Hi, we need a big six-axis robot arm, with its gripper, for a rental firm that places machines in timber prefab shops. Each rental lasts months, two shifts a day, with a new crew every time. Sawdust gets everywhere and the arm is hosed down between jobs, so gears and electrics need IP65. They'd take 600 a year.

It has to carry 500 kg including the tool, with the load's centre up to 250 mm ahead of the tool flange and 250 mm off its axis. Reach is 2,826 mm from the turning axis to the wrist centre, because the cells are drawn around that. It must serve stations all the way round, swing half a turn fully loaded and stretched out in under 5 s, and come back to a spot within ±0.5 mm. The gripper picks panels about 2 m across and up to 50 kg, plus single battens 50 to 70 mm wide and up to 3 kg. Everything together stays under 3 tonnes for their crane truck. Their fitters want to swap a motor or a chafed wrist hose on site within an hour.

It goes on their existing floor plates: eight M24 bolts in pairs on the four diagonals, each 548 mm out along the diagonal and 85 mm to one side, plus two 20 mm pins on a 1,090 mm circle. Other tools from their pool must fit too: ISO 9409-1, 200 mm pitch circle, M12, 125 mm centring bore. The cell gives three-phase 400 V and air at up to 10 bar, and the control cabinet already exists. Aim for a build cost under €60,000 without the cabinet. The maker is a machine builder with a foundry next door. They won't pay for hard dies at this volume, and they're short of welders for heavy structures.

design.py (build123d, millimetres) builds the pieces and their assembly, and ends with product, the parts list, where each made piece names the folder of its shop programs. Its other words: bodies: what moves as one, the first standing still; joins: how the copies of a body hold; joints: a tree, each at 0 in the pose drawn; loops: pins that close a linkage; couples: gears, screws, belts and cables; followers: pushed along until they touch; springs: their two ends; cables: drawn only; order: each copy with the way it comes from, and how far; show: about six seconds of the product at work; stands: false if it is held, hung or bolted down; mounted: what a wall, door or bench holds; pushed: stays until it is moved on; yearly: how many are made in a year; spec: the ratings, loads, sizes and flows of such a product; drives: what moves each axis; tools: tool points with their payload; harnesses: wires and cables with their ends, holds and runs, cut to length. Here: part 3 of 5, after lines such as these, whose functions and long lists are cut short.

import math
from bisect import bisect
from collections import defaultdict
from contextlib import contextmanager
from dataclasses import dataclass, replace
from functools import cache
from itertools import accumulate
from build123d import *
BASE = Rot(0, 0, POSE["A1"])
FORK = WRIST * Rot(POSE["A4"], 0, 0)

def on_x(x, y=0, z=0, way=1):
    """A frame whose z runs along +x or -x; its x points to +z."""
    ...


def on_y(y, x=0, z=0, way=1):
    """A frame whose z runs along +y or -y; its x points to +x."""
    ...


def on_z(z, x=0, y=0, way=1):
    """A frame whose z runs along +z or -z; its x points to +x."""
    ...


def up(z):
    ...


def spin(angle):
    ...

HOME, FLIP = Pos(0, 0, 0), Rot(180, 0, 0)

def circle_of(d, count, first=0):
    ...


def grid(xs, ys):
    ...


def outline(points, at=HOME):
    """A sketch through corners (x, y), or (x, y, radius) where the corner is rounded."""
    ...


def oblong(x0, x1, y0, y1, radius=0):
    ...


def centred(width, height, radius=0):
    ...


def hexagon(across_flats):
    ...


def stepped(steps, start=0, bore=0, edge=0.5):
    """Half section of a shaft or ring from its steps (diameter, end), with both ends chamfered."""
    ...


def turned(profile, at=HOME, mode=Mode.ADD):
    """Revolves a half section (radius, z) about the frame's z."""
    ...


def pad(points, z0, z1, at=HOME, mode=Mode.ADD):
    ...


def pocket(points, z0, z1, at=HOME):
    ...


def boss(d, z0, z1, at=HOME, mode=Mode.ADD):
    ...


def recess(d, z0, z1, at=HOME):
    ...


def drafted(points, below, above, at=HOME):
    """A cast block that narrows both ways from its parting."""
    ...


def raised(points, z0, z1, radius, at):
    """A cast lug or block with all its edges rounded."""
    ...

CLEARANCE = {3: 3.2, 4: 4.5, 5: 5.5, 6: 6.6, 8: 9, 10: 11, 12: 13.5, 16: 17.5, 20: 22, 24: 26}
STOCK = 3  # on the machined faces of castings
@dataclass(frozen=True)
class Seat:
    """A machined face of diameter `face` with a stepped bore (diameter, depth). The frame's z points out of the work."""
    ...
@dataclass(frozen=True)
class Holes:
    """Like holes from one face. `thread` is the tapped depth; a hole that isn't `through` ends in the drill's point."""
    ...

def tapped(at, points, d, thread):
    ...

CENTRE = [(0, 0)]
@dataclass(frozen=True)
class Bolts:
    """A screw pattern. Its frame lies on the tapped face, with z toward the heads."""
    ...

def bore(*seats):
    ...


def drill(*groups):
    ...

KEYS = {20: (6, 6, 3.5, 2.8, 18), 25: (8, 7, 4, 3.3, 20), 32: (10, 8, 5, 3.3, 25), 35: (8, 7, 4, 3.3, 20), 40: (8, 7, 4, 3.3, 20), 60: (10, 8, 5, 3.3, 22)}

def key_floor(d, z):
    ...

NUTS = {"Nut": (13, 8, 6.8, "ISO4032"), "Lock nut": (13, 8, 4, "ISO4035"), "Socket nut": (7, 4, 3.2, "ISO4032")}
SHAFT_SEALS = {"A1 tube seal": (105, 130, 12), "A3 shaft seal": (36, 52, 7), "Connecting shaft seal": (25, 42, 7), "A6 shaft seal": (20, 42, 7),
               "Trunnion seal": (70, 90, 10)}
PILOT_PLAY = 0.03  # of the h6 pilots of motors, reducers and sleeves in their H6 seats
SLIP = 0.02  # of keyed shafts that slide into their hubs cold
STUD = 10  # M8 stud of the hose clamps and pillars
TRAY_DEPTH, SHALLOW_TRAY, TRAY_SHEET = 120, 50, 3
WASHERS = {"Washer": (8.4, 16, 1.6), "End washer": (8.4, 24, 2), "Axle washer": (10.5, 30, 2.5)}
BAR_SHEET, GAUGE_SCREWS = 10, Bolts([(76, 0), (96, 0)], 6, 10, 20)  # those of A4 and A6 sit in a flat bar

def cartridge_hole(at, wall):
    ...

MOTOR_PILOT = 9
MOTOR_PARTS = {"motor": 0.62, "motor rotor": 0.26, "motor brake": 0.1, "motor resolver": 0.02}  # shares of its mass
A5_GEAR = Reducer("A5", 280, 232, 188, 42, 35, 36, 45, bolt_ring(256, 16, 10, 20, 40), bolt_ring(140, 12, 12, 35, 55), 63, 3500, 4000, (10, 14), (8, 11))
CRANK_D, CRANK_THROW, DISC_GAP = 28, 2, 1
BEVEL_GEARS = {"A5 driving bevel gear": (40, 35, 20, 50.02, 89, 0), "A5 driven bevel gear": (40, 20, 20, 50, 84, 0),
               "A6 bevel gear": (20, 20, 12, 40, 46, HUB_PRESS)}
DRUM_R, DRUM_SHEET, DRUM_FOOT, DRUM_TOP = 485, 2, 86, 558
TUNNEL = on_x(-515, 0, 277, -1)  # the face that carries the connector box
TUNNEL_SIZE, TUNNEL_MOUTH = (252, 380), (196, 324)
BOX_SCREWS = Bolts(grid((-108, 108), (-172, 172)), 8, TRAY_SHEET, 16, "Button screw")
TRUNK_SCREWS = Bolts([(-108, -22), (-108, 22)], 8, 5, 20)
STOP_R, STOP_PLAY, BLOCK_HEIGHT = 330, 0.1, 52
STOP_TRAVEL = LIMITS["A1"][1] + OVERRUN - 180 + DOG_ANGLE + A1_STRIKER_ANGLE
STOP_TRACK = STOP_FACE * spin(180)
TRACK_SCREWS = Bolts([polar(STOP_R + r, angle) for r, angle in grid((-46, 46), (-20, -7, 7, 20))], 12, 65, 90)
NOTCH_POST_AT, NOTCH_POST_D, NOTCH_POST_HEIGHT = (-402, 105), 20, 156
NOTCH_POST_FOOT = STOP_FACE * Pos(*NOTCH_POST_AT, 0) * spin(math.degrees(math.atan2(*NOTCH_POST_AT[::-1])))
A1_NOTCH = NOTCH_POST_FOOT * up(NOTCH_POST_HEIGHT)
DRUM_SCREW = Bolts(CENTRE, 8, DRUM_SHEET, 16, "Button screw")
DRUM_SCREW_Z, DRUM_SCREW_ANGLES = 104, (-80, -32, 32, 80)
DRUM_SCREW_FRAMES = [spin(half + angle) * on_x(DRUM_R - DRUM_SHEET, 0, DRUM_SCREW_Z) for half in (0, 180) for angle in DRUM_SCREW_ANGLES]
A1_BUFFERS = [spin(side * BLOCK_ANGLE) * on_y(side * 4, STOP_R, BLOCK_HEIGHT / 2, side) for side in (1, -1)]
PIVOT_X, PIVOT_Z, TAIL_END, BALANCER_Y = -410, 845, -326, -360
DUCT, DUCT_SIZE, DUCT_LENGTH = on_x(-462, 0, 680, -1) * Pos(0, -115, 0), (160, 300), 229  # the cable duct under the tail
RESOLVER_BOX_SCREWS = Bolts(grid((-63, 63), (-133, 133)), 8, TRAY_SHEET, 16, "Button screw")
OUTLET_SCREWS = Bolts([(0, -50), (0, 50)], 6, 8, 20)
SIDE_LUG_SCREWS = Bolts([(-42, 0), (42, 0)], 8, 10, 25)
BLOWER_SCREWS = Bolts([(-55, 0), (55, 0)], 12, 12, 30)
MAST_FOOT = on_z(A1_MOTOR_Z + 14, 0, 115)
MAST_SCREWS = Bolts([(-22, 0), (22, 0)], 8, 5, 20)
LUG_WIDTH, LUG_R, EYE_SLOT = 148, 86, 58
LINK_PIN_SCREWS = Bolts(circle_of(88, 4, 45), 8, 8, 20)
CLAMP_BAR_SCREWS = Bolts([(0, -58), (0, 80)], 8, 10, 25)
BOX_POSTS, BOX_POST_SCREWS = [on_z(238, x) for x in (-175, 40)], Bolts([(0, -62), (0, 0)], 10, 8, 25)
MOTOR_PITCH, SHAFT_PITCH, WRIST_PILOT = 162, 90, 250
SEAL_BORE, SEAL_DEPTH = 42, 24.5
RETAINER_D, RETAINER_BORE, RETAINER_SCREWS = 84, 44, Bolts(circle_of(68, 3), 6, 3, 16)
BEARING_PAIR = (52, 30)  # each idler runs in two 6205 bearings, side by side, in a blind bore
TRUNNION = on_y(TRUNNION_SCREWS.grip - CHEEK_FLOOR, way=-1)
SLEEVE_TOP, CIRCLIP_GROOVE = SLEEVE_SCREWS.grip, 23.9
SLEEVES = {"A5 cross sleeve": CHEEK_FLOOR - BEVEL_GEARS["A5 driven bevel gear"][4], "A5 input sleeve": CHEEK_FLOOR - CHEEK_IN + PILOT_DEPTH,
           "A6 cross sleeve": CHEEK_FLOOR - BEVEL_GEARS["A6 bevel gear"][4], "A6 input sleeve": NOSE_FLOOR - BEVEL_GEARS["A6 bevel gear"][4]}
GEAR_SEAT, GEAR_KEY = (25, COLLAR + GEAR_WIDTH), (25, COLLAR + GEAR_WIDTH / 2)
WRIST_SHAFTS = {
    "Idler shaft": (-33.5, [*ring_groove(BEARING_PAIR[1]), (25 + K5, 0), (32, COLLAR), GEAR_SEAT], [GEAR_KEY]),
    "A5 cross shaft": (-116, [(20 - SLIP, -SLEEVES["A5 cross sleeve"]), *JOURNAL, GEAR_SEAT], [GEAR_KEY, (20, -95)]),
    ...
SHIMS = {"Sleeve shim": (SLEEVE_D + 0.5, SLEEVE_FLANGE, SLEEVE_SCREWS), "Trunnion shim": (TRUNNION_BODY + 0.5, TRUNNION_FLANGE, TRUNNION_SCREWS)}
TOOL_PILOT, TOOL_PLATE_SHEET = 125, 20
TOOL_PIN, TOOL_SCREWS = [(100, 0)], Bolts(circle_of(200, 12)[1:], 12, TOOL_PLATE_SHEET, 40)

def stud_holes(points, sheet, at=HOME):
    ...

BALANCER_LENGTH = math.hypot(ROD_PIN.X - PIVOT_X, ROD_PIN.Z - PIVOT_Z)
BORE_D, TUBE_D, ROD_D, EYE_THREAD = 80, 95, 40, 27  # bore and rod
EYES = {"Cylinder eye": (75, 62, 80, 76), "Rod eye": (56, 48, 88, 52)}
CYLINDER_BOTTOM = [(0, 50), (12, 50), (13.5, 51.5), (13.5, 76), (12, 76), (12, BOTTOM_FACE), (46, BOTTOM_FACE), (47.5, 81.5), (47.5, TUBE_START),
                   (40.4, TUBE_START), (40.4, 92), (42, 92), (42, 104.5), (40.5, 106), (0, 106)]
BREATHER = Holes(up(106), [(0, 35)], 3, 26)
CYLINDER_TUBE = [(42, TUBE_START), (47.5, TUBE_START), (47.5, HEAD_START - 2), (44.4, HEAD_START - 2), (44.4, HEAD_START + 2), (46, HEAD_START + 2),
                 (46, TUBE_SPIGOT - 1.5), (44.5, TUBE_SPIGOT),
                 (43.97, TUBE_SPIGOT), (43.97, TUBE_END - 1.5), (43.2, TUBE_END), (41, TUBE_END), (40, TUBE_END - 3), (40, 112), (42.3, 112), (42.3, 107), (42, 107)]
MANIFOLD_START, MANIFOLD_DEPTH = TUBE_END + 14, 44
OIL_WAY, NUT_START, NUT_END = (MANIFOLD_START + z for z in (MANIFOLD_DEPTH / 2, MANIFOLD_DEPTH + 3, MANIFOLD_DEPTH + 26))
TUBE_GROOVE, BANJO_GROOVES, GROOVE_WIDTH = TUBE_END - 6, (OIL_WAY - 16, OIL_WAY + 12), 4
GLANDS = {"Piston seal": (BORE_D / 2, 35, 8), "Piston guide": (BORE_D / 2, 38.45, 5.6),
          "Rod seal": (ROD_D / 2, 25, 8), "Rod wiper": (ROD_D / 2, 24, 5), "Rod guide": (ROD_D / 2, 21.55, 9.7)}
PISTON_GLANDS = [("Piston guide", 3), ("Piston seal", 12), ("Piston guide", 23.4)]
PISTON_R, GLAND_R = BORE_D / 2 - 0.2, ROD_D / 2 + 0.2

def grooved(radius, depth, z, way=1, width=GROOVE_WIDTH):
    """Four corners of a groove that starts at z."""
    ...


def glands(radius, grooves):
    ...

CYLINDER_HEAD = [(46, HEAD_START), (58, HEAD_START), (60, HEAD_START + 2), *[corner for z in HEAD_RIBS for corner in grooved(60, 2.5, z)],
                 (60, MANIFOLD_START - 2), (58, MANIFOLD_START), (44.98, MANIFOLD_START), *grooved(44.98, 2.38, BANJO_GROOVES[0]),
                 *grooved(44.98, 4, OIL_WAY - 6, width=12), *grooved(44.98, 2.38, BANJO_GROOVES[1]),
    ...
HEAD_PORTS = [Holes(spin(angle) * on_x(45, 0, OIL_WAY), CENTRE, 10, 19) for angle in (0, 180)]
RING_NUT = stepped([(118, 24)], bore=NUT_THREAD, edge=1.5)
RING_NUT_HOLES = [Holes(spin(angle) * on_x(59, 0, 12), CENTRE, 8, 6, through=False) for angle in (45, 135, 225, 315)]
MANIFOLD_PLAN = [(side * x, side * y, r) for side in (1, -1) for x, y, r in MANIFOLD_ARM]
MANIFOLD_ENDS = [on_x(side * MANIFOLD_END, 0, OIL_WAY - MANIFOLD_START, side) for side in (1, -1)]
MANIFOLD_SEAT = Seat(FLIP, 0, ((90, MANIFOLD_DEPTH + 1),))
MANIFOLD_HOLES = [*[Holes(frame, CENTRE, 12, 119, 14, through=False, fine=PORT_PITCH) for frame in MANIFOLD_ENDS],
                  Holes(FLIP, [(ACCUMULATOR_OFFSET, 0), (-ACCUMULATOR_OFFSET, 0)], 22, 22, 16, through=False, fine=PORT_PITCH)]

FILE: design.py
ACCUMULATOR = [(5, -14), (11, -14), (11, 0), (20, 0), (20, 42), (80, 50, 66), (80, 302, 66), (16, 310), (16, 322), (0, 322), (0, 300), (72, 293, 60), (72, 59, 60), (5, 50)]
ROD_SHOULDER, PISTON_LENGTH = -564, 32
PISTON_ROD = [(0, -594), (12, -594), (13.5, -592.5), (13.5, -568), (12, -568), (12, ROD_SHOULDER), (19, ROD_SHOULDER), (20, ROD_SHOULDER + 2), (20, -91), (19, -88),
              (12, -88), (12, -84), (13.5, -84), (13.5, -55.5), (12, -54), (0, -54)]
PISTON = [(13.5, 0), (39, 0), (PISTON_R, 1), *glands(PISTON_R, PISTON_GLANDS), (PISTON_R, PISTON_LENGTH - 1), (39, PISTON_LENGTH),
          (14.9, PISTON_LENGTH), (14.4, PISTON_LENGTH - 0.8), (14.4, PISTON_LENGTH - GROOVE_WIDTH), (13.5, PISTON_LENGTH - GROOVE_WIDTH)]
EYE_OFFSET = TAIL_END - BALANCER_Y
PIVOT_PIN = stepped([(60.08, 0), (66, EYE_OFFSET - 22), (59, EYE_OFFSET - 20), (50, EYE_OFFSET + 19.5)], -92, edge=1)
PIVOT_CAP = [(6.75, 0), (29, 0), (29, 12), (58, 12), (58, 15), (55, 18), (18, 18), (16, 10), (6.75, 10)]
PIVOT_SCREW = Bolts(CENTRE, 12, 10.5, 30)
PIVOT_THREAD = PIVOT_SCREW.tapped(up(EYE_OFFSET + 19.5))
O_RINGS = {"Main motor O-ring": 175, "Wrist motor O-ring": 125, "Manifold seal": 85, "Tube seal": 87, "Piston thread seal": 24}
# The link pin is pressed into the lug's outer cheek only. The rod eye's bearing floats on it, and is kept in line by the cylinder
LINK_PIN_STEPS, LINK_PIN_LENGTH = [(50 - SLIP, (EYE_SLOT - LUG_WIDTH) / 2), (50.03, 0)], 130
LINK_PIN = stepped([*LINK_PIN_STEPS, (116, LINK_PIN_SCREWS.grip)], -LINK_PIN_LENGTH, edge=1)
LINK_PIN_HOLES = [LINK_PIN_SCREWS.clear(), tapped(up(LINK_PIN_SCREWS.grip), CENTRE, 16, 24)]  # the thread takes a puller
BELLOWS_START, BELLOWS_FOLDS = NUT_END + 2, 7
BELLOWS_LENGTH = BALANCER_LENGTH - EYES["Rod eye"][2] - BELLOWS_START


def eye_plan(radius, neck, neck_width):
    blend = radius * math.sqrt(2) - neck_width / 2
    side = [(neck + STOCK, neck_width / 2), (blend, neck_width / 2, 16), (radius * math.tan(math.pi / 8), radius, radius), (-radius, radius, radius)]
    return side + [(x, -y, *r) for x, y, *r in side[::-1]]


def eye_seat(width):
    return Seat(up(width / 2), 0, ((79.95, width / 2 + 20), (72, width + 1)))


def eye_thread(neck):
    return Holes(on_x(neck), CENTRE, EYE_THREAD, neck - 36, neck - 44, through=False)


def make_eye(radius, width, neck, neck_width):
    with BuildPart() as part:
        add(drafted(eye_plan(radius, neck, neck_width), width / 2, width / 2))
        recess(4 * radius, 0, 2 * STOCK, on_x(neck))
        bore(eye_seat(width))
        drill(eye_thread(neck))
    return part.part


def make_cylinder_bottom():
    with BuildPart() as part:
        turned(CYLINDER_BOTTOM)
        drill(BREATHER)
    return part.part


def make_cylinder_tube():
    with BuildPart() as part:
        turned(CYLINDER_TUBE)
    return part.part


def make_cylinder_head():
    with BuildPart() as part:
        turned(CYLINDER_HEAD)
        drill(*HEAD_PORTS)
    return part.part


def make_ring_nut():
    with BuildPart() as part:
        turned(RING_NUT)
        drill(*RING_NUT_HOLES)
    return part.part


def make_piston_rod():
    with BuildPart() as part:
        turned(PISTON_ROD)
    return part.part


def make_piston():
    with BuildPart() as part:
        turned(PISTON)
    return part.part


def make_u_cup(face, root, width):
    """Its lips point to +z, and are drawn as they stand before fitting."""
    with BuildPart() as part:
        inner, outer = sorted((face, root))
        lips = [(outer + 0.4, width - 1), (outer - 1, width - 0.2), ((inner + outer) / 2, width / 2), (inner + 1.5, width - 0.2), (inner - 0.4, width - 0.2)]
        turned([(inner + 0.1, 0), (outer - 0.1, 0), *lips])
    return part.part


def make_guide_ring(face, root, width):
    with BuildPart() as part:
        turned(oblong(*sorted((face + math.copysign(0.03, root - face), root)), 0.1, width - 0.1))
        pocket(oblong(0, 50, -1, 1), 0, width)
    return part.part


def make_pivot_pin():
    with BuildPart() as part:
        turned(PIVOT_PIN)
        drill(PIVOT_THREAD)
    return part.part


def make_pivot_cap():
    with BuildPart() as part:
        turned(PIVOT_CAP)
    return part.part


def make_link_pin():
    with BuildPart() as part:
        turned(LINK_PIN)
        drill(*LINK_PIN_HOLES)
    return part.part


def make_manifold():
    with BuildPart() as part:
        add(drafted(MANIFOLD_PLAN, MANIFOLD_DEPTH / 2, MANIFOLD_DEPTH / 2, up(MANIFOLD_DEPTH / 2)))
        for frame in MANIFOLD_ENDS:
            recess(100, 0, 2 * STOCK, frame)
        bore(MANIFOLD_SEAT)
        for holes in MANIFOLD_HOLES:
            drill(holes)
    return part.part


def make_accumulator():
    with BuildPart() as part:
        turned(ACCUMULATOR)
        pad(hexagon(41), 4, 22)
        recess(10, 0, 30)
    return part.part


def make_pressure_gauge():
    with BuildPart() as part:
        dial = on_y(-32, 6, -42, -1)
        boss(12, -10, 0)
        pad(oblong(-12, 12, -52, 12, 4), 0, 22)
        boss(14, 22, 40)
        boss(14, -14, 0, Pos(2, -42, 0))
        turned([(0, 0), (32, 0, 3), (34, 26), (29, 26), (29, 23), (0, 23)], dial)
        pad([(-5, -1.5), (24, 0), (-5, 1.5)], 23, 24, dial * spin(30))
    return part.part


def make_safety_valve():
    with BuildPart() as part:
        turned(stepped([(12, 0), (16, 24)], -10))
        pad(hexagon(19), 0, 10)
    return part.part


def make_bellows():
    with BuildPart() as part:
        step = (BELLOWS_LENGTH - 26) / (2 * BELLOWS_FOLDS)
        folds = [((48 if k % 2 else 36) - 1.1 * k, 14 + k * step) for k in range(1, 2 * BELLOWS_FOLDS)]
        head, rod = 34.2, ROD_D / 2 - 0.5  # its cuffs are stretched over their seats
        inside = [(head, 0), (head, 14), *folds, (rod, BELLOWS_LENGTH - 12), (rod, BELLOWS_LENGTH)]
        turned(inside + [(r + 4, z) for r, z in inside[::-1]])
    return part.part


# ---------------------------------------------------------------- Drum, boxes and brackets

DRUM_ARC, DRUM_WINDOW, DRUM_LID_BORE = 179.6, (24, 146, 408), 580  # the window: half its angle, its sill and its head


def make_drum_half(window):
    with BuildPart() as part:
        revolve(outline(oblong(DRUM_R - DRUM_SHEET, DRUM_R, DRUM_FOOT, DRUM_TOP), spin(-DRUM_ARC / 2) * Rot(90, 0, 0)), Axis.Z, DRUM_ARC)
        if window:
            half, sill, head = DRUM_WINDOW
            revolve(outline(oblong(DRUM_R - 10, DRUM_R + 10, sill, head), spin(-half) * Rot(90, 0, 0)), Axis.Z, 2 * half, mode=Mode.SUBTRACT)
        drill(*[DRUM_SCREW.clear(frame) for frame in DRUM_SCREW_FRAMES[:len(DRUM_SCREW_ANGLES)]])
    return part.part


def make_drum_lid():
    with BuildPart() as part:
        revolve(outline(oblong(DRUM_LID_BORE / 2, DRUM_R, 0, DRUM_SHEET), spin(-DRUM_ARC / 2) * Rot(90, 0, 0)), Axis.Z, DRUM_ARC)
        pocket(oblong(-13, 200, -13, 13, 12), 0, DRUM_SHEET, spin(180) * Pos(*NOTCH_POST_AT, 0))  # for the notch post
    return part.part


def tray(length, width, depth):
    """A sheet with its floor on z = 0 and three walls folded up; it is open toward +x."""
    t, r = TRAY_SHEET, 2.5 * TRAY_SHEET
    pad(centred(length - 2 * r, width - 2 * r), 0, t)
    for angle, out, span in ((90, width, length), (180, length, width), (270, width, length)):
        wall = [(out / 2 - r, 0), (out / 2, 0, r), (out / 2, depth), (out / 2 - t, depth), (out / 2 - t, t, r - t), (out / 2 - r, t)]
        pad(wall, r - span / 2, span / 2 - r, spin(angle) * Rot(90, 0, 0))


# Each electrical box is a folded trough with two ends welded on all round. Its pillars let its rim squeeze a sponge strip by a third.
GASKET_STRIP, RIM_GAP = (8, 4.5), TRAY_SHEET


def trough_section(width, depth, inset=0):
    half, r = width / 2 - inset, 2.5 * TRAY_SHEET - inset
    return [(-half, depth), (-half, inset, r), (half, inset, r), (half, depth)]


def trough(length, width, depth):
    pad(trough_section(width, depth) + trough_section(width, depth, TRAY_SHEET)[::-1], TRAY_SHEET - length / 2, length / 2 - TRAY_SHEET, Plane.YZ.location)


def make_box_end(width, depth):
    with BuildPart() as part:
        pad(trough_section(width, depth), 0, TRAY_SHEET)
    return part.part

def make_gasket(length, width):
    with BuildPart() as part:
        pad(centred(length, width), 0, GASKET_STRIP[1])
        pocket(centred(length - 2 * GASKET_STRIP[0], width - 2 * GASKET_STRIP[0]), 0, GASKET_STRIP[1])
    return part.part


def angle_section(foot, height, t):
    """A sheet bent once: its foot along x, its upright along y, the outside corner at the origin."""
    return [(0, 0, 2.5 * t), (foot, 0), (foot, t), (t, t, 1.5 * t), (t, height), (0, height)]


# Connector box. Its frame lies on the outside of the panel, with z inward and x upward.
PANEL = TUNNEL * up(RIM_GAP + TRAY_DEPTH) * FLIP
SOCKETS = {"X301": (48, -128), "X304": (48, -45), "X31": (48, 45), "X71": (48, 128)}
SOCKET_CUTOUT, SOCKET_SCREWS = centred(86, 35, 2), Bolts(grid((-51.5, 51.5), (-16, 16)), 4, 4, 12)  # size 16 B rectangular connector
EARTH_BOLT, AIR_PORT = (-60, 100), on_y(-TUNNEL_SIZE[1] / 2, -30, 62, -1)
EARTH_SCREW = Bolts(CENTRE, 8, TRAY_SHEET, 25)
# One nut holds the earth bolt on bare metal; a second clamps the ring terminal on it, between two washers.
EARTH_RING = Pos(*EARTH_BOLT, TRAY_SHEET + NUTS["Nut"][2] + WASHERS["Washer"][2])
AIR_BOX_SCREWS = Bolts([(-55, 0), (110, 0)], 6, TRAY_SHEET, 16)
AIR_BOX_WALL = AIR_PORT * FLIP
PANEL_HOLES = [BOX_SCREWS.clear(), Holes(up(TRAY_SHEET), [EARTH_BOLT], CLEARANCE[8], TRAY_SHEET),
               *[Holes(on_z(TRAY_SHEET, x, y), SOCKET_SCREWS.points, CLEARANCE[4], TRAY_SHEET) for x, y in SOCKETS.values()]]
AIR_BOX_HOLES = [AIR_BOX_SCREWS.clear(AIR_BOX_WALL), Holes(AIR_PORT, CENTRE, 22, TRAY_SHEET)]


def make_connector_box():
    with BuildPart() as part:
        trough(*TUNNEL_SIZE, TRAY_DEPTH)
        for x, y in SOCKETS.values():
            pocket(SOCKET_CUTOUT, 0, TRAY_SHEET, Pos(x, y, 0))
        drill(*PANEL_HOLES, *AIR_BOX_HOLES)
    return part.part


LOCKING_LEVER = [(21, 3), (28.3, 3), (28.3, 50), (27.6, 50), (26.5, 46), (27.3, 46), (27.3, 4), (21, 4)]


def make_socket():
    with BuildPart() as part:
        pad(centred(113, 43, 4), 0, 4)
        pad(centred(93, 43, 4), 4, 28)
        pad(centred(84, 33, 2), -20, 0)
        for side in (0, 180):
            pad(LOCKING_LEVER, -32, 32, spin(side) * Plane.YZ.location)
        drill(SOCKET_SCREWS.clear())
    return part.part


HOOD_OUTLET = on_x(-72, 0, 72, -1)


def make_connector_hood():
    with BuildPart() as part:
        add(raised([(-52, 14), (52, 14), (52, 84), (30, 104), (-52, 104)], -27, 27, 5, Rot(90, 0, 0)))
        pocket(centred(93, 43, 4), 0, 28)
        pad(hexagon(34), -21, -8, HOOD_OUTLET)
        boss(30, -8, 0, HOOD_OUTLET)
        for side in (1, -1):
            pocket(centred(66, 6), 0, 2, on_y(side * 26, 0, 48.9, side))
    return part.part


def make_air_service_box():
    with BuildPart() as part:
        add(raised(oblong(-75, 160, -110, 45), 0, 165, 10, HOME))
        boss(18, -22, 0)
        recess(8, -22, 10)
        boss(26, 0, 14, on_x(160, -35, 80))
        lid = on_y(45, 42.5, 82.5)
        pad(centred(213, 143, 8), 0, 3, lid)
        for x, y in grid((-95, 95), (-60, 60)):
            boss(10, 3, 6, lid * Pos(x, y, 0))
        drill(AIR_BOX_SCREWS.tapped(FLIP))
    return part.part


# Resolver box, with the converter board on its inside. A back plate shuts it off from the column, and seals round each cable.
RESOLVER_BOX = DUCT * up(TRAY_SHEET + RIM_GAP + SHALLOW_TRAY) * FLIP
BOARD_SIZE, BOARD_SHEET, STANDOFF_D, STANDOFF_LENGTH = (100, 180), 1.6, 4.2, 12
BOARD_SCREWS = Bolts(grid((-44, 44), (-84, 0, 84)), 3, BOARD_SHEET, 6)
RESOLVER_BOX_HOLES = [RESOLVER_BOX_SCREWS.clear(), Holes(up(TRAY_SHEET), BOARD_SCREWS.points, STANDOFF_D, TRAY_SHEET)]
BOARD_PLUGS, DATA_NETS = [*grid((-26, 17), (-30, -8, 14)), (17, 34)], ("+24V", "GND", "BUS_A", "BUS_B")
ENTRY_WINDOW, ENTRY_HOLES = (76, 96), [(x + (4.5 if k < 6 else 1.5), 1.5 - y) for k, (x, y) in enumerate(BOARD_PLUGS)]  # in line with the plugs


def resolver_nets(axis):
    return "EXC_P", "EXC_N", f"SIN{axis}", "MID", f"COS{axis}", "MID", f"TEMP{axis}", "GND"


def make_resolver_box():
    with BuildPart() as part:
        trough(*DUCT_SIZE, SHALLOW_TRAY)
        drill(*RESOLVER_BOX_HOLES)
    return part.part


def make_resolver_box_back():
    with BuildPart() as part:
        pad(centred(*DUCT_SIZE, 1), 0, TRAY_SHEET)
        pocket(centred(*ENTRY_WINDOW, 8), 0, TRAY_SHEET)
        drill(RESOLVER_BOX_SCREWS.clear())
    return part.part


def make_cable_entry():
    with BuildPart() as part:
        for lip, z0, z1 in ((1, -2, 0), (0, 0, TRAY_SHEET), (5, TRAY_SHEET, TRAY_SHEET + 2)):
            pad(centred(*[side + 2 * lip for side in ENTRY_WINDOW], 8 + lip), z0, z1)
        drill(Holes(up(TRAY_SHEET + 2), ENTRY_HOLES, 6.8, TRAY_SHEET + 4))
    return part.part


def make_resolver_board():
    with BuildPart() as part:
        pad(centred(*BOARD_SIZE), 0, BOARD_SHEET)
        drill(BOARD_SCREWS.clear())
    return part.part


# Slack box on the forearm, carried by two cranked bars.
SLACK_SIZE, SLACK_DEPTH, SLACK_AT, SLACK_RISE, SLACK_BAR = (780, 420), TRAY_SHEET + TRAY_DEPTH, (130, 265), 70, (120, 8)
SLACK_BOX = on_z(BOX_POSTS[0].position.Z + SLACK_RISE + SLACK_BAR[1], *SLACK_AT)
SLACK_BAR_STUDS = grid((-40, 40), (200, 330))
SLACK_FLOOR_SCREWS = Bolts([(frame.position.X + x - SLACK_AT[0], y - SLACK_AT[1]) for frame in BOX_POSTS for x, y in SLACK_BAR_STUDS], 8, TRAY_SHEET, 12, "Button screw")
# The wrist's conduit runs from its plug round a roller to its guide. The roller rides on a rail, pays out twice its travel, and two springs push it back
SLACK_PILLARS, SLACK_CLAMPS = [(-374, 188), (-374, -188), (350, 0)], [(360, 142), (350, -142)]
ROLLER_X, ROLLER_TRAVEL, ROLLER, CARRIAGE_LENGTH, CARRIAGE_TOP = -205, 440, (20, 200, 50), 120, 16
SLIDE_SCREWS = Bolts(grid((-200, 40, 270), (-34, 34)), 6, TRAY_SHEET, 12, "Button screw")
SLIDE_THREADS = SLIDE_SCREWS.tapped(FLIP, through=12)
AXLE_LENGTH, AXLE_COLLAR = 55.5, (ROLLER[2] + 1, 53)
ROLLER_AXLE = stepped([(ROLLER[0] - 0.2, AXLE_COLLAR[0]), (28, AXLE_COLLAR[1]), (20, AXLE_LENGTH)], bore=CLEARANCE[10])
# The springs lie over the roller, on greased guides under which the conduit passes. Each presses from its seat at the box's mouth on a yoke that trails the axle
SPRING_WIRE, SPRING_D, SPRING_COILS, SPRING_FREE, SPRING_YS, SPRING_Z = 2.5, 40, 60, 930, (-40, 40), 97  # they pull the conduit in with 33 to 88 N
YOKE_SHEET, YOKE_STEM, YOKE_REACH, YOKE_EAR, YOKE_CORNER, YOKE_BORE = 3, 50, 88, 41, 10, 34
YOKE_EYE = SPRING_Z - CARRIAGE_TOP - AXLE_COLLAR[1]  # the guides' height above its underside
YOKE_PILOT = Holes(up(YOKE_SHEET), [(YOKE_REACH, 0)], 20.3, YOKE_SHEET)
YOKE_FOOT = YOKE_REACH + 20
AXLE_SCREW = Bolts(CENTRE, 10, AXLE_COLLAR[1] + YOKE_SHEET + WASHERS["Axle washer"][2], 70)
AXLE_THREAD = AXLE_SCREW.tapped(up(CARRIAGE_TOP), through=13.8)
SEAT_X, SEAT_SHEET, SEAT_HOLES = 385, 5, (28, 58)
SEAT_SCREWS = replace(SLIDE_SCREWS, points=grid([SEAT_X - u for u in SEAT_HOLES], SPRING_YS))
GUIDE_D, GUIDE_WALL, GUIDE_ENDS = 32, 1.5, (TRAY_SHEET - SLACK_SIZE[0] / 2, SEAT_X - SEAT_SHEET)
INSERT_FLANGE, INSERT_LENGTH = 3, 18
INSERT_THREAD = Holes(FLIP, CENTRE, 8, INSERT_LENGTH, INSERT_LENGTH)
GUIDE_LENGTH = GUIDE_ENDS[1] - GUIDE_ENDS[0] - 2 * INSERT_FLANGE
GUIDE_SCREWS = [Bolts(CENTRE, 8, sheet, 16, "Button screw") for sheet in (TRAY_SHEET, SEAT_SHEET)]  # through the rear wall, and through the seat
GUIDE_HOLES = [GUIDE_SCREWS[0].clear(on_x(GUIDE_ENDS[0], y, TRAY_SHEET + SPRING_Z, -1)) for y in SPRING_YS]
SPRING_START = ROLLER_X - YOKE_REACH + YOKE_SHEET
SPRING_FITTED = GUIDE_ENDS[1] - SPRING_START
SLACK_LID_SCREWS = Bolts(SLACK_PILLARS, 8, TRAY_SHEET, 16, "Button screw")
SLACK_BOX_HOLES = [SLACK_FLOOR_SCREWS.clear(), SLIDE_SCREWS.clear(), SEAT_SCREWS.clear(), SLACK_LID_SCREWS.clear(),
                   Holes(up(TRAY_SHEET), SLACK_CLAMPS, CLEARANCE[8], TRAY_SHEET)]
SLACK_BAR_RUN = (-80, 42, 440)  # its heel, its riser and its tip, across the forearm
RISER_STUD = stud_holes(CENTRE, SLACK_BAR[1], on_y(SLACK_BAR_RUN[1], 0, (SLACK_RISE + SLACK_BAR[1]) / 2))


def make_slack_box():
    with BuildPart() as part:
        tray(*SLACK_SIZE, SLACK_DEPTH)
        drill(*SLACK_BOX_HOLES, *GUIDE_HOLES)
    return part.part


def make_slack_box_lid():
    with BuildPart() as part:
        pad(centred(*SLACK_SIZE, 6), 0, TRAY_SHEET)
        drill(SLACK_LID_SCREWS.clear())
    return part.part


def make_slide_rail():
    with BuildPart() as part:
        ends = (ROLLER_X - CARRIAGE_LENGTH / 2, ROLLER_X + ROLLER_TRAVEL + CARRIAGE_LENGTH / 2)
        pad(oblong(-380, ends[1] + 15, -40, 40), 0, 12)
        pocket(oblong(*ends, -27, 27), 2.1, 9)
        pocket(oblong(*ends, -18, 18), 9, 12)
        drill(SLIDE_THREADS)
    return part.part


def make_slide_carriage():
    with BuildPart() as part:
        pad(centred(CARRIAGE_LENGTH, 53.8), 2.2, 8.9)
        pad(centred(CARRIAGE_LENGTH, 34), 8.9, CARRIAGE_TOP)
        drill(AXLE_THREAD)
    return part.part


def make_roller_axle():
    with BuildPart() as part:
        turned(ROLLER_AXLE)
    return part.part


def make_return_spring():
    with BuildPart() as part:
        boss(SPRING_D, 0, SPRING_FITTED)
        recess(SPRING_D - 2 * SPRING_WIRE, 0, SPRING_FITTED)
    return part.part


def make_spring_yoke():
    """Its stem lies on z = 0 toward +x; its crosspiece stands on x = 0."""
    with BuildPart() as part:
        pad(angle_section(YOKE_FOOT, YOKE_EYE, YOKE_SHEET), -YOKE_STEM / 2, YOKE_STEM / 2, Rot(90, 0, 0))
        pad(centred(YOKE_EAR, SPRING_YS[1] - SPRING_YS[0] + YOKE_EAR, YOKE_CORNER), 0, YOKE_SHEET, on_x(0, 0, YOKE_EYE))
        drill(YOKE_PILOT, Holes(on_x(YOKE_SHEET), grid([YOKE_EYE], SPRING_YS), YOKE_BORE, YOKE_SHEET))
    return part.part


def make_spring_guide():
    with BuildPart() as part:
        boss(GUIDE_D, 0, GUIDE_LENGTH)
        recess(GUIDE_D - 2 * GUIDE_WALL, 0, GUIDE_LENGTH)
    return part.part


def make_tube_insert():
    """Its flange stands on z = 0, and its nose is tapered."""
    with BuildPart() as part:
        flange, shank = GUIDE_D / 2, GUIDE_D / 2 - GUIDE_WALL + 0.04  # the ribs that bite into the tube are drawn as a plain shank
        turned([(0, 0), (flange, 0, 0.5), (flange, INSERT_FLANGE), (shank, INSERT_FLANGE), (shank, INSERT_LENGTH - 2.5), (shank - 1.5, INSERT_LENGTH), (0, INSERT_LENGTH)])
        drill(INSERT_THREAD)
    return part.part


# The wrist's conduit parts from the arm's at a round plug with contacts and an air coupling.
COUPLING_AXIS, CONDUIT_GLAND = on_x(0, 0, 50), 82
SUPPLY_IN, SUPPLY_OUT = COUPLING_AXIS * up(30), COUPLING_AXIS * up(-55) * FLIP


def make_supply_socket():
    with BuildPart() as part:
        turned(stepped([(88, 12), (76, 30 + CONDUIT_GLAND)], -20, edge=2), COUPLING_AXIS)
        recess(70, 0, CONDUIT_GLAND, SUPPLY_IN)
        pad(centred(30, 30, 5), 0, 12)
        boss(8, -STUD, 0)
        recess(72, -20, -4, COUPLING_AXIS)
    return part.part


def make_supply_plug():
    with BuildPart() as part:
        turned(stepped([(76, -40), (86, -20), (72, -6)], -55 - CONDUIT_GLAND, edge=1.5), COUPLING_AXIS)
        recess(70, 0, CONDUIT_GLAND, SUPPLY_OUT)
    return part.part


def make_slack_box_bar():
    with BuildPart() as part:
        (width, t), (heel, riser, tip) = SLACK_BAR, SLACK_BAR_RUN
        section = [(heel, 0), (riser + t, 0, 2.5 * t), (riser + t, SLACK_RISE, 1.5 * t), (tip, SLACK_RISE), (tip, SLACK_RISE + t),
                   (riser, SLACK_RISE + t, 2.5 * t), (riser, t, 1.5 * t), (heel, t)]
        pad(section, -width / 2, width / 2, Plane.YZ.location)
        drill(BOX_POST_SCREWS.clear(), stud_holes(SLACK_BAR_STUDS, t, up(SLACK_RISE)), RISER_STUD)
    return part.part


@dataclass(frozen=True)
class Bracket:
    """An angle with its foot on z = 0 toward +x and its upright on x = 0. Holes are (along the leg, across, diameter, tapped)."""

    foot: float
    height: float
    width: float
    sheet: float
    in_foot: list
    in_upright: list

    @property
    def holes(self):
        frames = [(up(self.sheet), self.in_foot, 1), (on_x(self.sheet), self.in_upright, -1)]
        return [Holes(at, [(u, side * v)], d, self.sheet, self.sheet * tap) for at, holes, side in frames for u, v, d, tap in holes]


def make_bracket(b):
    with BuildPart() as part:
        pad(angle_section(b.foot, b.height, b.sheet), -b.width / 2, b.width / 2, Rot(90, 0, 0))
        drill(*b.holes)
    return part.part


# Ring clamps on an M8 stud: bore, and height of the ring's centre.
CLAMPS = {"Supply clamp": (66, 50), "Supply guide": (76, 50), "Vacuum clamp": (60, 50), "Cable clamp": (47, 36), "Trunk clamp": (41, 34), "Lead clamp": (26, 25)}
CLAMP_WIDTH = 36
MAST_HEIGHT, TRUNK_REACH, HOSE_POST_HEIGHT, POST_REACH = 200, 120, 315, 160
BRACKETS = {
    "Cable mast": Bracket(105, MAST_HEIGHT + 22, 70, 5, [(MAST_FOOT.position.Y - CLAMPS["Trunk clamp"][1], x, 9, False) for x, _ in MAST_SCREWS.points],
                          [(MAST_HEIGHT, 0, 8, True)]),
    "Trunk bracket": Bracket(TRUNK_REACH + 22, 42, 70, 5, [(TRUNK_REACH, 0, 8, True)], [(32, y, 9, False) for _, y in TRUNK_SCREWS.points]),
    "Hose post": Bracket(140, HOSE_POST_HEIGHT + 25, 80, 8, [(POST_REACH - CLAMPS["Vacuum clamp"][1], v, 11, False) for v in (-22, 22)], [(HOSE_POST_HEIGHT, 0, 8, True)]),
}
SPRING_SEAT = Bracket(SEAT_HOLES[1] + 12, SPRING_Z + 21, 44, SEAT_SHEET, [(u, 0, SEAT_SCREWS.d, True) for u in SEAT_HOLES], [(SPRING_Z, 0, CLEARANCE[8], False)])
CLAMP_BAR_PLAN, CLAMP_BAR_STUDS = oblong(-20, 20, -78, 172, 10), [(0, 10), (0, 150)]
ARM_BAR_PLAN, ARM_BAR_STUDS = oblong(-20, 20, -78, 100, 10), [(0, -28), (0, 52)]
SIDE_BAR_PLAN = [(-20, -75, 8), (20, -75, 8), (20, -18, 6), (58, -18, 8), (58, 18, 8), (20, 18, 6), (20, 135, 8), (-20, 135, 8), (-20, 18, 6), (-58, 18, 8), (-58, -18, 8), (-20, -18, 6)]
SIDE_BAR_STUDS = [(0, -45), (0, 70), (0, 100)]
FINGER_SCREWS = Bolts([(-8, 0), (8, 0)], 6, BAR_SHEET, 20)
FLAT_BARS = {
    "Clamp bar": (CLAMP_BAR_PLAN, CLAMP_BAR_SCREWS.clear(), stud_holes(CLAMP_BAR_STUDS, BAR_SHEET)),
    "Forearm clamp bar": (ARM_BAR_PLAN, CLAMP_BAR_SCREWS.clear(), stud_holes(ARM_BAR_STUDS, BAR_SHEET)),
    "Column clamp bar": (SIDE_BAR_PLAN, SIDE_LUG_SCREWS.clear(), stud_holes(SIDE_BAR_STUDS, BAR_SHEET)),
    "Gauge holder": (oblong(-11, 106, -11, 11, 8), GAUGE_SCREWS.clear(), cartridge_hole(up(BAR_SHEET), BAR_SHEET)),
    "Gripper finger": (oblong(-110, 25, -9, 9, 3), FINGER_SCREWS.clear()),
}


def make_flat_bar(plan, *holes):
    with BuildPart() as part:
        pad(plan, 0, BAR_SHEET)
        drill(*holes)
    return part.part


def make_clamp(d, height):
    """The hose runs through it along x."""
    with BuildPart() as part:
        r, half, ring = d / 2, CLAMP_WIDTH / 2, on_x(0, 0, height)
        turned([(0, -half), (r + 11, -half, 3), (r + 11, -6), (r + 8, -4), (r + 8, 4), (r + 11, 6), (r + 11, half, 3), (0, half)], ring)
        pad(centred(30, 30, 5), 0, height - r)
        pad(centred(20, 18, 3), height + r, height + r + 17)
        boss(8, -STUD, 0)
        recess(d, -half, half, ring)
    return part.part


def make_conduit_flange(d):
    with BuildPart() as part:
        pad(centred(d + 22, 124, 24), 0, OUTLET_SCREWS.grip)
        turned(stepped([(d + 14, 34)], edge=2))
        recess(d, 0, 34)
        drill(OUTLET_SCREWS.clear())
    return part.part


# The side-channel blower hangs on two bosses on the column's left, with a dust filter and a relief valve under its suction port.
BLOWER_PORT, BLOWER_SOCKET = on_y(385, 130, 175), on_y(264, -50, 175)
HOSES, CUFF_WALL, CLIP_Z = {"Hose": CLAMPS["Vacuum clamp"][0], "Branch": 50}, 3, -18  # each end's cuff is clipped into a waist of its spigot
HOSE_CLIPS = {**{f"{name} clip": d + 2 * CUFF_WALL for name, d in HOSES.items()}, "Bellows clip": 76.4}


def guard(d, mouth):
    """A cross in a suction port, which keeps offcuts out."""
    for angle in (0, 90):
        pad(centred(d + 2, 2), -6, 0, mouth * spin(angle))


def waist(d):
    return [(d / 2, CLIP_Z - 9), (d / 2 - 1.2, CLIP_Z - 7), (d / 2 - 1.2, CLIP_Z + 7), (d / 2, CLIP_Z + 9)]


def hose_spigot(d, length, mouth):
    turned([(0, -length), (d / 2, -length), *waist(d), (d / 2, -2), (d / 2 - 1, 0), (0, 0)], mouth)


def make_hose_cuff(d):
    with BuildPart() as part:
        turned([(d / 2, -34), *waist(d - 0.6), (d / 2, 12), (d / 2 + CUFF_WALL, 12), (d / 2 + CUFF_WALL, -34)])
    return part.part


def make_blower():
    with BuildPart() as part:
        shaft = on_x(0, 110, 175, -1)
        pad(oblong(-115, 115, -30, 170, 12), 0, BLOWER_SCREWS.grip)
        pad(oblong(-90, 50, 60, 160, 10), 0, 110)
        turned([(0, -185), (95, -185, 20), (150, -170, 35), (150, -85, 35), (84, -70), (84, 150), (92, 152), (92, 220, 25), (0, 220)], shaft)
        for angle in range(-120, 121, 20):
            pad(oblong(80, 94, -2, 2), -55, 140, shaft * spin(angle))
        pad(centred(95, 95, 8), 80, 140, on_y(110, -50, 175))
        hose_spigot(HOSES["Hose"], 145, BLOWER_PORT)
        turned(stepped([(130, -56), (140, -40)], -122, edge=4), BLOWER_PORT)
        pad(hexagon(36), 0, 95, BLOWER_PORT * on_x(0, 0, -90))
        recess(48, -60, 0, BLOWER_PORT)
        guard(48, BLOWER_PORT)
        boss(16, -15, 0, BLOWER_SOCKET)
        drill(BLOWER_SCREWS.clear())
    return part.part


# ---------------------------------------------------------------- Timber gripper, about the flange's face with z up

FRAME_Y, RAIL, RAIL_WALL, RAIL_CORNER = -180, 80, 5, 4
RAIL_YS, RAIL_SPAN, RAIL_TOP = (FRAME_Y - 240, FRAME_Y + 340), (-240, 400), -TOOL_PLATE_SHEET
TOOL_PLATE_PLAN = [(-130, RAIL_YS[0] - 40, 20), (75, RAIL_YS[0] - 40, 20), (125, -120, 200), (125, -60, 60),
                   (270, 0, 30), (405, 222, 20), (325, 280, 20), (250, RAIL_YS[1] + 40, 40), (-130, RAIL_YS[1] + 40, 20)]
RAIL_SCREWS = Bolts(grid((-95, 40), (-20, 20)), 10, TOOL_PLATE_SHEET, 30)
VACUUM_BAR_XS, VACUUM_BAR_SIZE, VACUUM_POST, FOAM = (-40, 300), (130, 1234, 80), 70, 20
VACUUM_SCREW = Bolts(CENTRE, 12, RAIL, 100)
VACUUM_TOP = RAIL_TOP - RAIL - VACUUM_POST
SPLITTER_X, SPLITTER_Y = sum(VACUUM_BAR_XS) / 2, RAIL_YS[0] - POST_REACH
SPLITTER = on_z(RAIL_TOP + HOSE_POST_HEIGHT, SPLITTER_X, SPLITTER_Y)
SPLITTER_LEGS = [up(-60) * Rot(0, side * 135, 0) * up(85) for side in (-1, 1)]
SPLITTER_INLET = up(54)
POST_SCREWS = Bolts([(-22, 0), (22, 0)], 10, 8, 20)
BEAM_X, BEAM_SPAN, JAW_YS = -195, (FRAME_Y - 500, FRAME_Y + 740), (FRAME_Y - 430, FRAME_Y + 530)
BEAM_SCREWS = Bolts([(0, -20), (0, 20)], 10, RAIL_WALL, 16)
JAW_SCREWS = Bolts([(0, -35), (0, 35)], 10, RAIL_WALL, 25)
VALVE_AT, VALVE_SCREWS = on_z(0, 245, 85) * spin(-35), Bolts([(-34, -30), (34, 30)], 6, 62, 70)
TOOL_CLAMP = VALVE_AT * Pos(0, 180, 0) * spin(-90)
VALVE_PORTS = {"air": on_y(52, 16, 48), "bus": on_y(52, -16, 48), "jaw 1": on_y(-52, -12, 35, -1), "jaw 2": on_x(-55, 20, 35, -1), "camera": on_y(-52, 12, 35, -1),
               "vacuum 1": on_x(55, -22, 35), "vacuum 2": on_x(55, 2, 35)}
CAMERA_AT, CAMERA_PORT = on_z(RAIL_TOP, 365, RAIL_YS[0]), on_y(32, 62, 40)
PANEL_PLAN, PANEL_SHEET = [(-555, 230), (-715, -960), (105, -1460), (1105, -965), (1075, 120), (425, 570)], 33
TOOL_PLATE_HOLES = [Holes(up(TOOL_PLATE_SHEET), TOOL_SCREWS.points, CLEARANCE[12], TOOL_PLATE_SHEET), Holes(up(TOOL_PLATE_SHEET), TOOL_PIN, 12, TOOL_PLATE_SHEET, reamed=True),
                    *[RAIL_SCREWS.clear(Pos(0, y, 0)) for y in RAIL_YS],
                    Holes(up(TOOL_PLATE_SHEET), [*grid(VACUUM_BAR_XS[:1], RAIL_YS), (VACUUM_BAR_XS[1], RAIL_YS[1])], 22, TOOL_PLATE_SHEET),
                    stud_holes(CENTRE, TOOL_PLATE_SHEET, TOOL_CLAMP), VALVE_SCREWS.tapped(VALVE_AT * up(TOOL_PLATE_SHEET))]
TOOL_PLATE_WINDOW = oblong(-80, 45, -335, -165, 30)
PLATE_REGISTER = 100
CENTRING_RING = stepped([(PLATE_REGISTER + 0.06, 0), (TOOL_PILOT - PILOT_PLAY, 8)], -16, 80, 1)  # from the plate into the flange's bore
RAIL_FACE = up(RAIL / 2)
RAIL_THREADS = [(RAIL_SCREWS, 0), (BEAM_SCREWS, BEAM_X), (POST_SCREWS, SPLITTER_X)]
RAIL_HOLES = [*[screws.tapped(RAIL_FACE * Pos(x, 0, 0), through=2 * RAIL_WALL) for screws, x in RAIL_THREADS],
              Holes(RAIL_FACE, grid(VACUUM_BAR_XS, [0]), CLEARANCE[12], RAIL), stud_holes([(CAMERA_AT.position.X, 0)], 2 * RAIL_WALL, up(RAIL / 2 - 2 * RAIL_WALL))]
BEAM_FACE = [(RAIL / 2, 2 - RAIL / 2), *[corner for y in (-24, 16) for corner in grooved(RAIL / 2, 2, y, width=8)], (RAIL / 2, RAIL / 2 - 2)]
BEAM_SECTION = [(x * c - y * s, x * s + y * c) for c, s in ((1, 0), (0, 1), (-1, 0), (0, -1)) for x, y in BEAM_FACE]  # two grooves along each face
BEAM_BORE = centred(RAIL - 2 * RAIL_WALL, RAIL - 2 * RAIL_WALL)
# The beam's screws bear on one wall, and go in through the other.
BEAM_HOLES = [holes for screws, ys, side in ((BEAM_SCREWS, RAIL_YS, HOME), (JAW_SCREWS, JAW_YS, FLIP)) for y in ys
              for holes in (screws.clear(Pos(0, y, 0) * side * up(-RAIL / 2)), Holes(Pos(0, y, 0) * side * RAIL_FACE, screws.points, 18, RAIL_WALL))]


def make_tool_plate():
    with BuildPart() as part:
        pad(TOOL_PLATE_PLAN, 0, TOOL_PLATE_SHEET)
        pocket(TOOL_PLATE_WINDOW, 0, TOOL_PLATE_SHEET)
        recess(PLATE_REGISTER, 0, TOOL_PLATE_SHEET)
        drill(*TOOL_PLATE_HOLES)
    return part.part


def make_centring_ring():
    with BuildPart() as part:
        turned(CENTRING_RING)
    return part.part


def make_cross_rail():
    with BuildPart() as part:
        pad(centred(RAIL, RAIL, RAIL_CORNER), *RAIL_SPAN, on_x(0))
        pocket(centred(RAIL - 4 * RAIL_WALL, RAIL - 4 * RAIL_WALL), *RAIL_SPAN, on_x(0))
        drill(*RAIL_HOLES)
    return part.part


def make_gripper_beam():
    with BuildPart() as part:
        pad(BEAM_SECTION, *BEAM_SPAN, on_y(0))
        pocket(BEAM_BORE, *BEAM_SPAN, on_y(0))
        drill(*BEAM_HOLES)
    return part.part


# A valve on each bar vents it to let go. Without current it stays open to the blower, behind a non-return flap; its switch reports the grip
VACUUM_VALVE, VACUUM_PORT, VACUUM_SOCKET = on_z(0, 0, SPLITTER_Y), up(VALVE_SCREWS.grip + 38), on_x(55, 0, 35)
VACUUM_THREADS = [*[VACUUM_SCREW.tapped(on_z(VACUUM_POST, 0, y)) for y in RAIL_YS], VALVE_SCREWS.tapped(VACUUM_VALVE)]
# The cells of both bars, 0.17 m2 at 250 mbar, hold 4.2 kN
FOAM_CELL, FOAM_CELLS = centred(30, 44, 6), grid((-38, 0, 38), range(-567, 568, 54))


def make_vacuum_bar():
    with BuildPart() as part:
        width, length, height = VACUUM_BAR_SIZE
        pad(oblong(-width / 2, width / 2, 0, height, 5), FRAME_Y - length / 2, FRAME_Y + length / 2, on_y(0))
        for y in RAIL_YS:
            turned(stepped([(70, 10), (36, VACUUM_POST - 10), (60, VACUUM_POST)], -1), Pos(0, y, 0))
        for side in (1, -1):
            cap = on_y(FRAME_Y + side * length / 2, 0, -height / 2, side)
            pad(centred(width + 2, height + 1, 5), -14, 0, cap * Pos(0, -side / 2, 0))
            for x, y in grid((-50, 50), (-26, 26)):
                boss(10, 0, 3, cap * Pos(x, y, 0))
        recess(42, -30, 0, VACUUM_VALVE)
        drill(*VACUUM_THREADS)
    return part.part


def make_vacuum_foam():
    with BuildPart() as part:
        width, length, height = VACUUM_BAR_SIZE
        pad(centred(width - 6, length, 4), -height - FOAM, -height, Pos(0, FRAME_Y, 0))
        extrude([outline(FOAM_CELL, on_z(-height, x, FRAME_Y + y)) for x, y in FOAM_CELLS], FOAM, dir=(0, 0, -1), mode=Mode.SUBTRACT)
    return part.part


def make_vacuum_valve():
    with BuildPart() as part:
        pad(centred(90, 84, 6), 0, VALVE_SCREWS.grip)
        hose_spigot(HOSES["Branch"], 40, VACUUM_PORT)
        boss(15, -14, 0, VACUUM_SOCKET)
        recess(42, -VACUUM_PORT.position.Z, 0, VACUUM_PORT)
        guard(42, VACUUM_PORT)
        drill(VALVE_SCREWS.clear())
    return part.part


# A spring shuts the jaws and air opens them, from 42 to 82 between the fingers; a pinion between their racks keeps them in step.
JAW_PORT, JAW_OFFSET, JAW_STROKE, JAW_LENGTH, JAW_TOP, JAW_FORCE = on_x(48, 0, 35), 44, (-14, 6), 22, 56, 400
JAW_THREADS = FINGER_SCREWS.tapped(up(JAW_TOP))
JAW_PINION_R = 6  # pinion and racks are drawn to their pitch lines


def make_parallel_gripper():
    with BuildPart() as part:
        inner, outer = JAW_OFFSET + JAW_STROKE[0] - JAW_LENGTH / 2, JAW_OFFSET + JAW_STROKE[1] + JAW_LENGTH / 2
        pad(centred(80, 130, 6), 0, 48)
        pocket(centred(44, 2 * outer), 33, 43)
        for way in (0, 180):
            pocket(oblong(-14, 14, inner, outer), 43, 48, spin(way))
        recess(6.05, 23, 33)
        boss(14, -9, 0, JAW_PORT)
        drill(JAW_SCREWS.tapped(FLIP))
    return part.part


def make_gripper_jaw():
    with BuildPart() as part:
        pad(centred(43.9, JAW_LENGTH), 33.05, 42.95)
        pad(centred(27, JAW_LENGTH), 42, 49)
        pad(centred(50, JAW_LENGTH, 3), 48.5, JAW_TOP)
        pad(oblong(JAW_PINION_R + 0.05, 14, -56, 0), 34, 38)
        pocket(oblong(-14.5, 0.5 - JAW_PINION_R, -JAW_LENGTH, JAW_LENGTH), 33, 38.5)
        drill(JAW_THREADS)
    return part.part


def make_gripper_pinion():
    with BuildPart() as part:
        turned(stepped([(6, 33.05), (2 * JAW_PINION_R, 42.95)], 23.5))
    return part.part


def make_valve_terminal():
    with BuildPart() as part:
        pad(centred(90, 84, 6), 0, VALVE_SCREWS.grip)
        for port in VALVE_PORTS.values():
            boss(15, -14, 0, port)
        drill(VALVE_SCREWS.clear())
    return part.part


def make_camera():
    with BuildPart() as part:
        pad(oblong(-20, 45, -20, 20, 4), 0, 8)
        pad(oblong(40, 84, -22, 22, 4), -20, 60)
        boss(32, -55, -20, Pos(62, 0, 0))
        boss(13, -11, 0, CAMERA_PORT)
        boss(8, -STUD, 0)
    return part.part


def make_hose_splitter():
    with BuildPart() as part:
        r = HOSES["Hose"] / 2
        turned([(0, -60 - r), (r, -60 - r, 20), (r, 0), (0, 0)])
        hose_spigot(2 * r, SPLITTER_INLET.position.Z, SPLITTER_INLET)
        for leg in SPLITTER_LEGS:
            hose_spigot(HOSES["Branch"], 80, leg)
        turned([(0, -85), (25, -85, 16), (25, 60), (0, 60)], mode=Mode.SUBTRACT)
        for leg in SPLITTER_LEGS:
            recess(42, -80, 0, leg)
        for d, mouth in ((50, SPLITTER_INLET), *[(42, leg) for leg in SPLITTER_LEGS]):
            guard(d, mouth)
    return part.part


def make_timber_panel():
    with BuildPart() as part:
        pad(PANEL_PLAN, -PANEL_SHEET, 0)
    return part.part


# ---------------------------------------------------------------- Where each copy goes, and in what order

PLACES, BODIES, JOINS, ORDER = defaultdict(list), defaultdict(list), [], []
JOINTS, COUPLES, LOOPS, SCREWS, OPEN_GROUPS = [], [], [], {}, [ORDER]


def point(at, *local):
    return [round(v, 3) for v in (at * Pos(*local or (0, 0, 0))).position]


def heading(at, *local):
    return [round(v, 6) for v in (at * Pos(*local or (0, 0, 1))).position - at.position]


def fit(name, at, on, **joins):
    """Adds a copy to a body; a keyword such as press= names the copy that it is joined to."""
    PLACES[name].append(at)
    copy = f"{name}-{len(PLACES[name])}"
    BODIES[on].append(copy)
    JOINS.extend([copy, other, how] for how, other in joins.items() if other)
    return copy


def step(copies, at, travel, **more):
    """The copies arrive along the frame's z, from below if the travel is negative; a list gives several moves in that frame."""
    if isinstance(travel, list):
        way = {"path": [heading(at, *move) for move in travel]}
    else:
        way = {"from": heading(at, 0, 0, math.copysign(1, travel)), "travel": abs(travel)}
    OPEN_GROUPS[-1].append({"put": copies, **way, **more} if OPEN_GROUPS[-1] else {"put": copies})


def put(name, at, on, travel=100, **joins):
    copy = fit(name, at, on, **joins)
    step([copy], at, travel)
    return copy


def put_all(name, at, points, on, travel=100, **joins):
    step([fit(name, at * Pos(x, y, 0), on, **joins) for x, y in points], at, travel)


def screw(bolts, at, on, sunk=0):
    SCREWS[bolts.name] = bolts
    put_all(bolts.name, at * up(bolts.grip), bolts.points, on, bolts.length + sunk + 40)


@contextmanager
def group(name, at, travel, **more):
    OPEN_GROUPS.append([])
    yield
    ORDER.append({"group": name, "steps": OPEN_GROUPS.pop()})
    step([f"@{name}"], at, travel, **more)


def hinge(name, on, at, moves=None, **more):
    JOINTS.append({"name": name, "type": "hinge", "on": on, "moves": moves or name, "at": point(at), "axis": heading(at), **more})


def slide(name, on, at, *ends):
    JOINTS.append({"name": name, "type": "slide", "on": on, "moves": name, "at": point(at), "axis": heading(at), "range": list(ends)})


def couple(follows, drive, ratio, *between, **more):
    COUPLES.append({"follows": follows, "drive": drive, "ratio": ratio, "between": list(between), **more})


def put_key(d, z, at, on, shaft, travel=20):
    width, height, *_, length = KEYS[d]
    put(f"Key {width}x{height}x{length}", at * key_floor(d, z), on, travel, press=shaft)


def put_bearing(size, at, inner, outer, travel):
    """inner and outer: the body and the copy that each ring is pressed to; None for a ring that floats."""
    step([fit(f"Bearing {size} {ring} ring", at, on, press=seat) for ring, (on, seat) in (("inner", inner), ("outer", outer))], at, travel)


def put_plugs(holes, frame, on):
    put_all("Oil plug", frame * holes.at, holes.points, on, 40)


def put_seal(name, floor, on, housing):
    """Pressed in from the oil's side, with its back on the floor of its bore."""
    put(name, floor * up(SHAFT_SEALS[name][2]) * FLIP, on, -200, press=housing)


def put_shaft_seals(wall, housing):
    for k in (-1, 0, 1):
        put_seal("Connecting shaft seal" if k else "A6 shaft seal", wall * Pos(k * SHAFT_PITCH, 0, -SEAL_DEPTH), "forearm", housing)


def put_reducer(g, at, case, carrier, *more, turn=0):
    """The frame is the carrier's; the case stands turned against it by the axis's angle."""
    parts = [fit(f"{g.axis} reducer case", at * spin(turn), case), fit(f"{g.axis} reducer carrier", at, carrier), fit(f"{g.axis} main seal", at * up(g.nose - 11), case)]
    parts += [fit(f"{g.axis} main bearing", at * up(z), case) for z in g.bearings]
    parts += [fit(f"{g.axis} cycloid disc", at * Pos(x, 0, z), carrier) for x, z in ((CRANK_THROW, g.discs[0]), (-CRANK_THROW, (sum(g.discs) + DISC_GAP) / 2))]
    if g.sun:
        parts += [fit(f"{g.axis} crank", at * Pos(x, y, 0), carrier) for x, y in circle_of(g.crank_circle, 3)]
    step([*parts, *more], at, 200)


def pin_output(g, at, on, link):
    """The pin is pressed into the link; its head slips into the reducer's carrier."""
    put("Diamond pin", at * g.output * Pos(*g.dowel[0], 0), on, 90 if g is A5_GEAR else -40, press=link)


def bolt_output(g, at, on):
    screw(g.output_bolts, at * g.output, on)


DRIVEN_BY, EARTHS, SPRINGS = {}, {}, []


def put_motor(axis, m, at, on, nose, nose_at, nose_travel, turn=0):
    """A motor with its O-ring, its key, and the gear or coupling on its shaft; the turn sets where its sockets point."""
    rotor = f"{axis} rotor"
    with group(f"{axis} motor", at, 750):
        parts = [fit(f"{m.kind} {part}", *((at, rotor) if part == "motor rotor" else (at * spin(turn), on))) for part in MOTOR_PARTS]
        step(parts, at, 0)
        put(f"{m.kind} motor O-ring", at * up(-MOTOR_PILOT / 2), on, -80)
        put_key(m.shaft, -(m.collar + m.tip) / 2, at, rotor, parts[1])
        gear = put(nose, nose_at, rotor, nose_travel, press=parts[1])
    screw(m.bolts, at, on)
    hinge(rotor, "fork" if axis == "A6" else on, at)  # the A6 motor stands on the forearm, but its turns are counted from the fork
    DRIVEN_BY[axis] = parts[:2]
    return gear


def put_idler(shaft, floor, phase, fork):
    """An idler's shaft with its key, two bearings and circlip, and the retainer over them."""
    at = floor * spin(phase)
    with group(shaft, at, 220):
        copy = put("Idler shaft", at, shaft)
        for z in (-15, -30):
            put_bearing("6205", at * up(z), (shaft, copy), ("fork", fork), -150)
        put("Circlip", at * up(-BEARING_PAIR[1] - 1.25), shaft, -130)
        put_key(*GEAR_KEY, at, shaft, copy)
    put("Bearing retainer", floor, "fork")
    screw(RETAINER_SCREWS, floor, "fork")
    hinge(shaft, "fork", floor)
    return copy

def put_sleeved_shaft(name, shaft, floor, phase, on, trunnion=False):
    """Sleeve, bearings, shaft, keys and a small bevel gear are built up on the bench, and slide in as one. Gives the shaft and that gear."""
    at, reach, gear = floor * spin(phase), SLEEVES[name.replace("shaft", "sleeve")], None
    sleeve, shim, seat = ("Trunnion", "Trunnion shim", FORK * TRUNNION) if trunnion else (name.replace("shaft", "sleeve"), "Sleeve shim", floor)
    put(shim, seat, on)
    with group(shaft, at, 220):
        housing = put(sleeve, seat, on)
        copy = fit(name, at, shaft)
        put_bearing("6205", at * up(SLEEVE_TOP - 15), (shaft, copy), (on, housing), 40)
        step([copy], at, 180)
        put_bearing("6205", at * up(-reach), (shaft, copy), (on, housing), -100)
        if name == "A5 input shaft":
            put("Circlip", at * up(-reach - 1.25), shaft, -100)
        for d, z in WRIST_SHAFTS[name][2]:
            put_key(d, z, at, shaft, copy)
        if name.startswith("A6"):
            gear = put("A6 bevel gear", at * up(-reach - BEVEL_GEARS["A6 bevel gear"][4]), shaft, -60, press=copy)
    screw(SHIMS[shim][2], seat, on)
    hinge(shaft, on, floor)
    return copy, gear


def put_notch(at, on, link):
    put("Notch pin", at, on, 20, press=link)


def put_gauge_holder(at, on):
    put("Gauge holder", at, on, 30)
    screw(GAUGE_SCREWS, at, on)
    put("Short zeroing cartridge", at * up(BAR_SHEET), on, 30)


def put_glands(grooves, at, on):
    """Each is sprung into its groove; the lips of a seal face the oil."""
    for name, z in grooves:
        step([fit(name, at * up(z + GLANDS[name][2]) * FLIP if name == "Rod seal" else at * up(z), on)], at, 80 if on == "cylinder" else -60)


def put_hose_end(hose, mouth, on, spigot):
    cuff = put(f"{hose} cuff", mouth, on, 60, press=spigot)
    put(f"{hose} clip", mouth * up(CLIP_Z), on, 60, clamp=cuff)


def put_box(name, at, size, on):
    box = put(name, at, on)
    for way in (0, 180):
        put(f"{name} end", at * spin(way) * Plane.YZ.offset(size[0] / 2 - TRAY_SHEET).location, on, weld=box)
    return box


def build_trailing_stop():
    at = BASE * STOP_TRACK
    with group("trailing stop", at, 200):
        put("Trailing stop", at, "trailing stop")
        for frame in A1_BUFFERS:
            put("Buffer", at * frame, "trailing stop", 40)
    put("Stop track", at, "base", 200)
    screw(TRACK_SCREWS, at, "base")
    hinge("trailing stop", "base", at * up(BLOCK_HEIGHT / 2), range=[-STOP_TRAVEL, STOP_TRAVEL])
    put_notch(BASE * A1_NOTCH, "base", put("Notch post", BASE * NOTCH_POST_FOOT, "base", press="Base frame-1"))
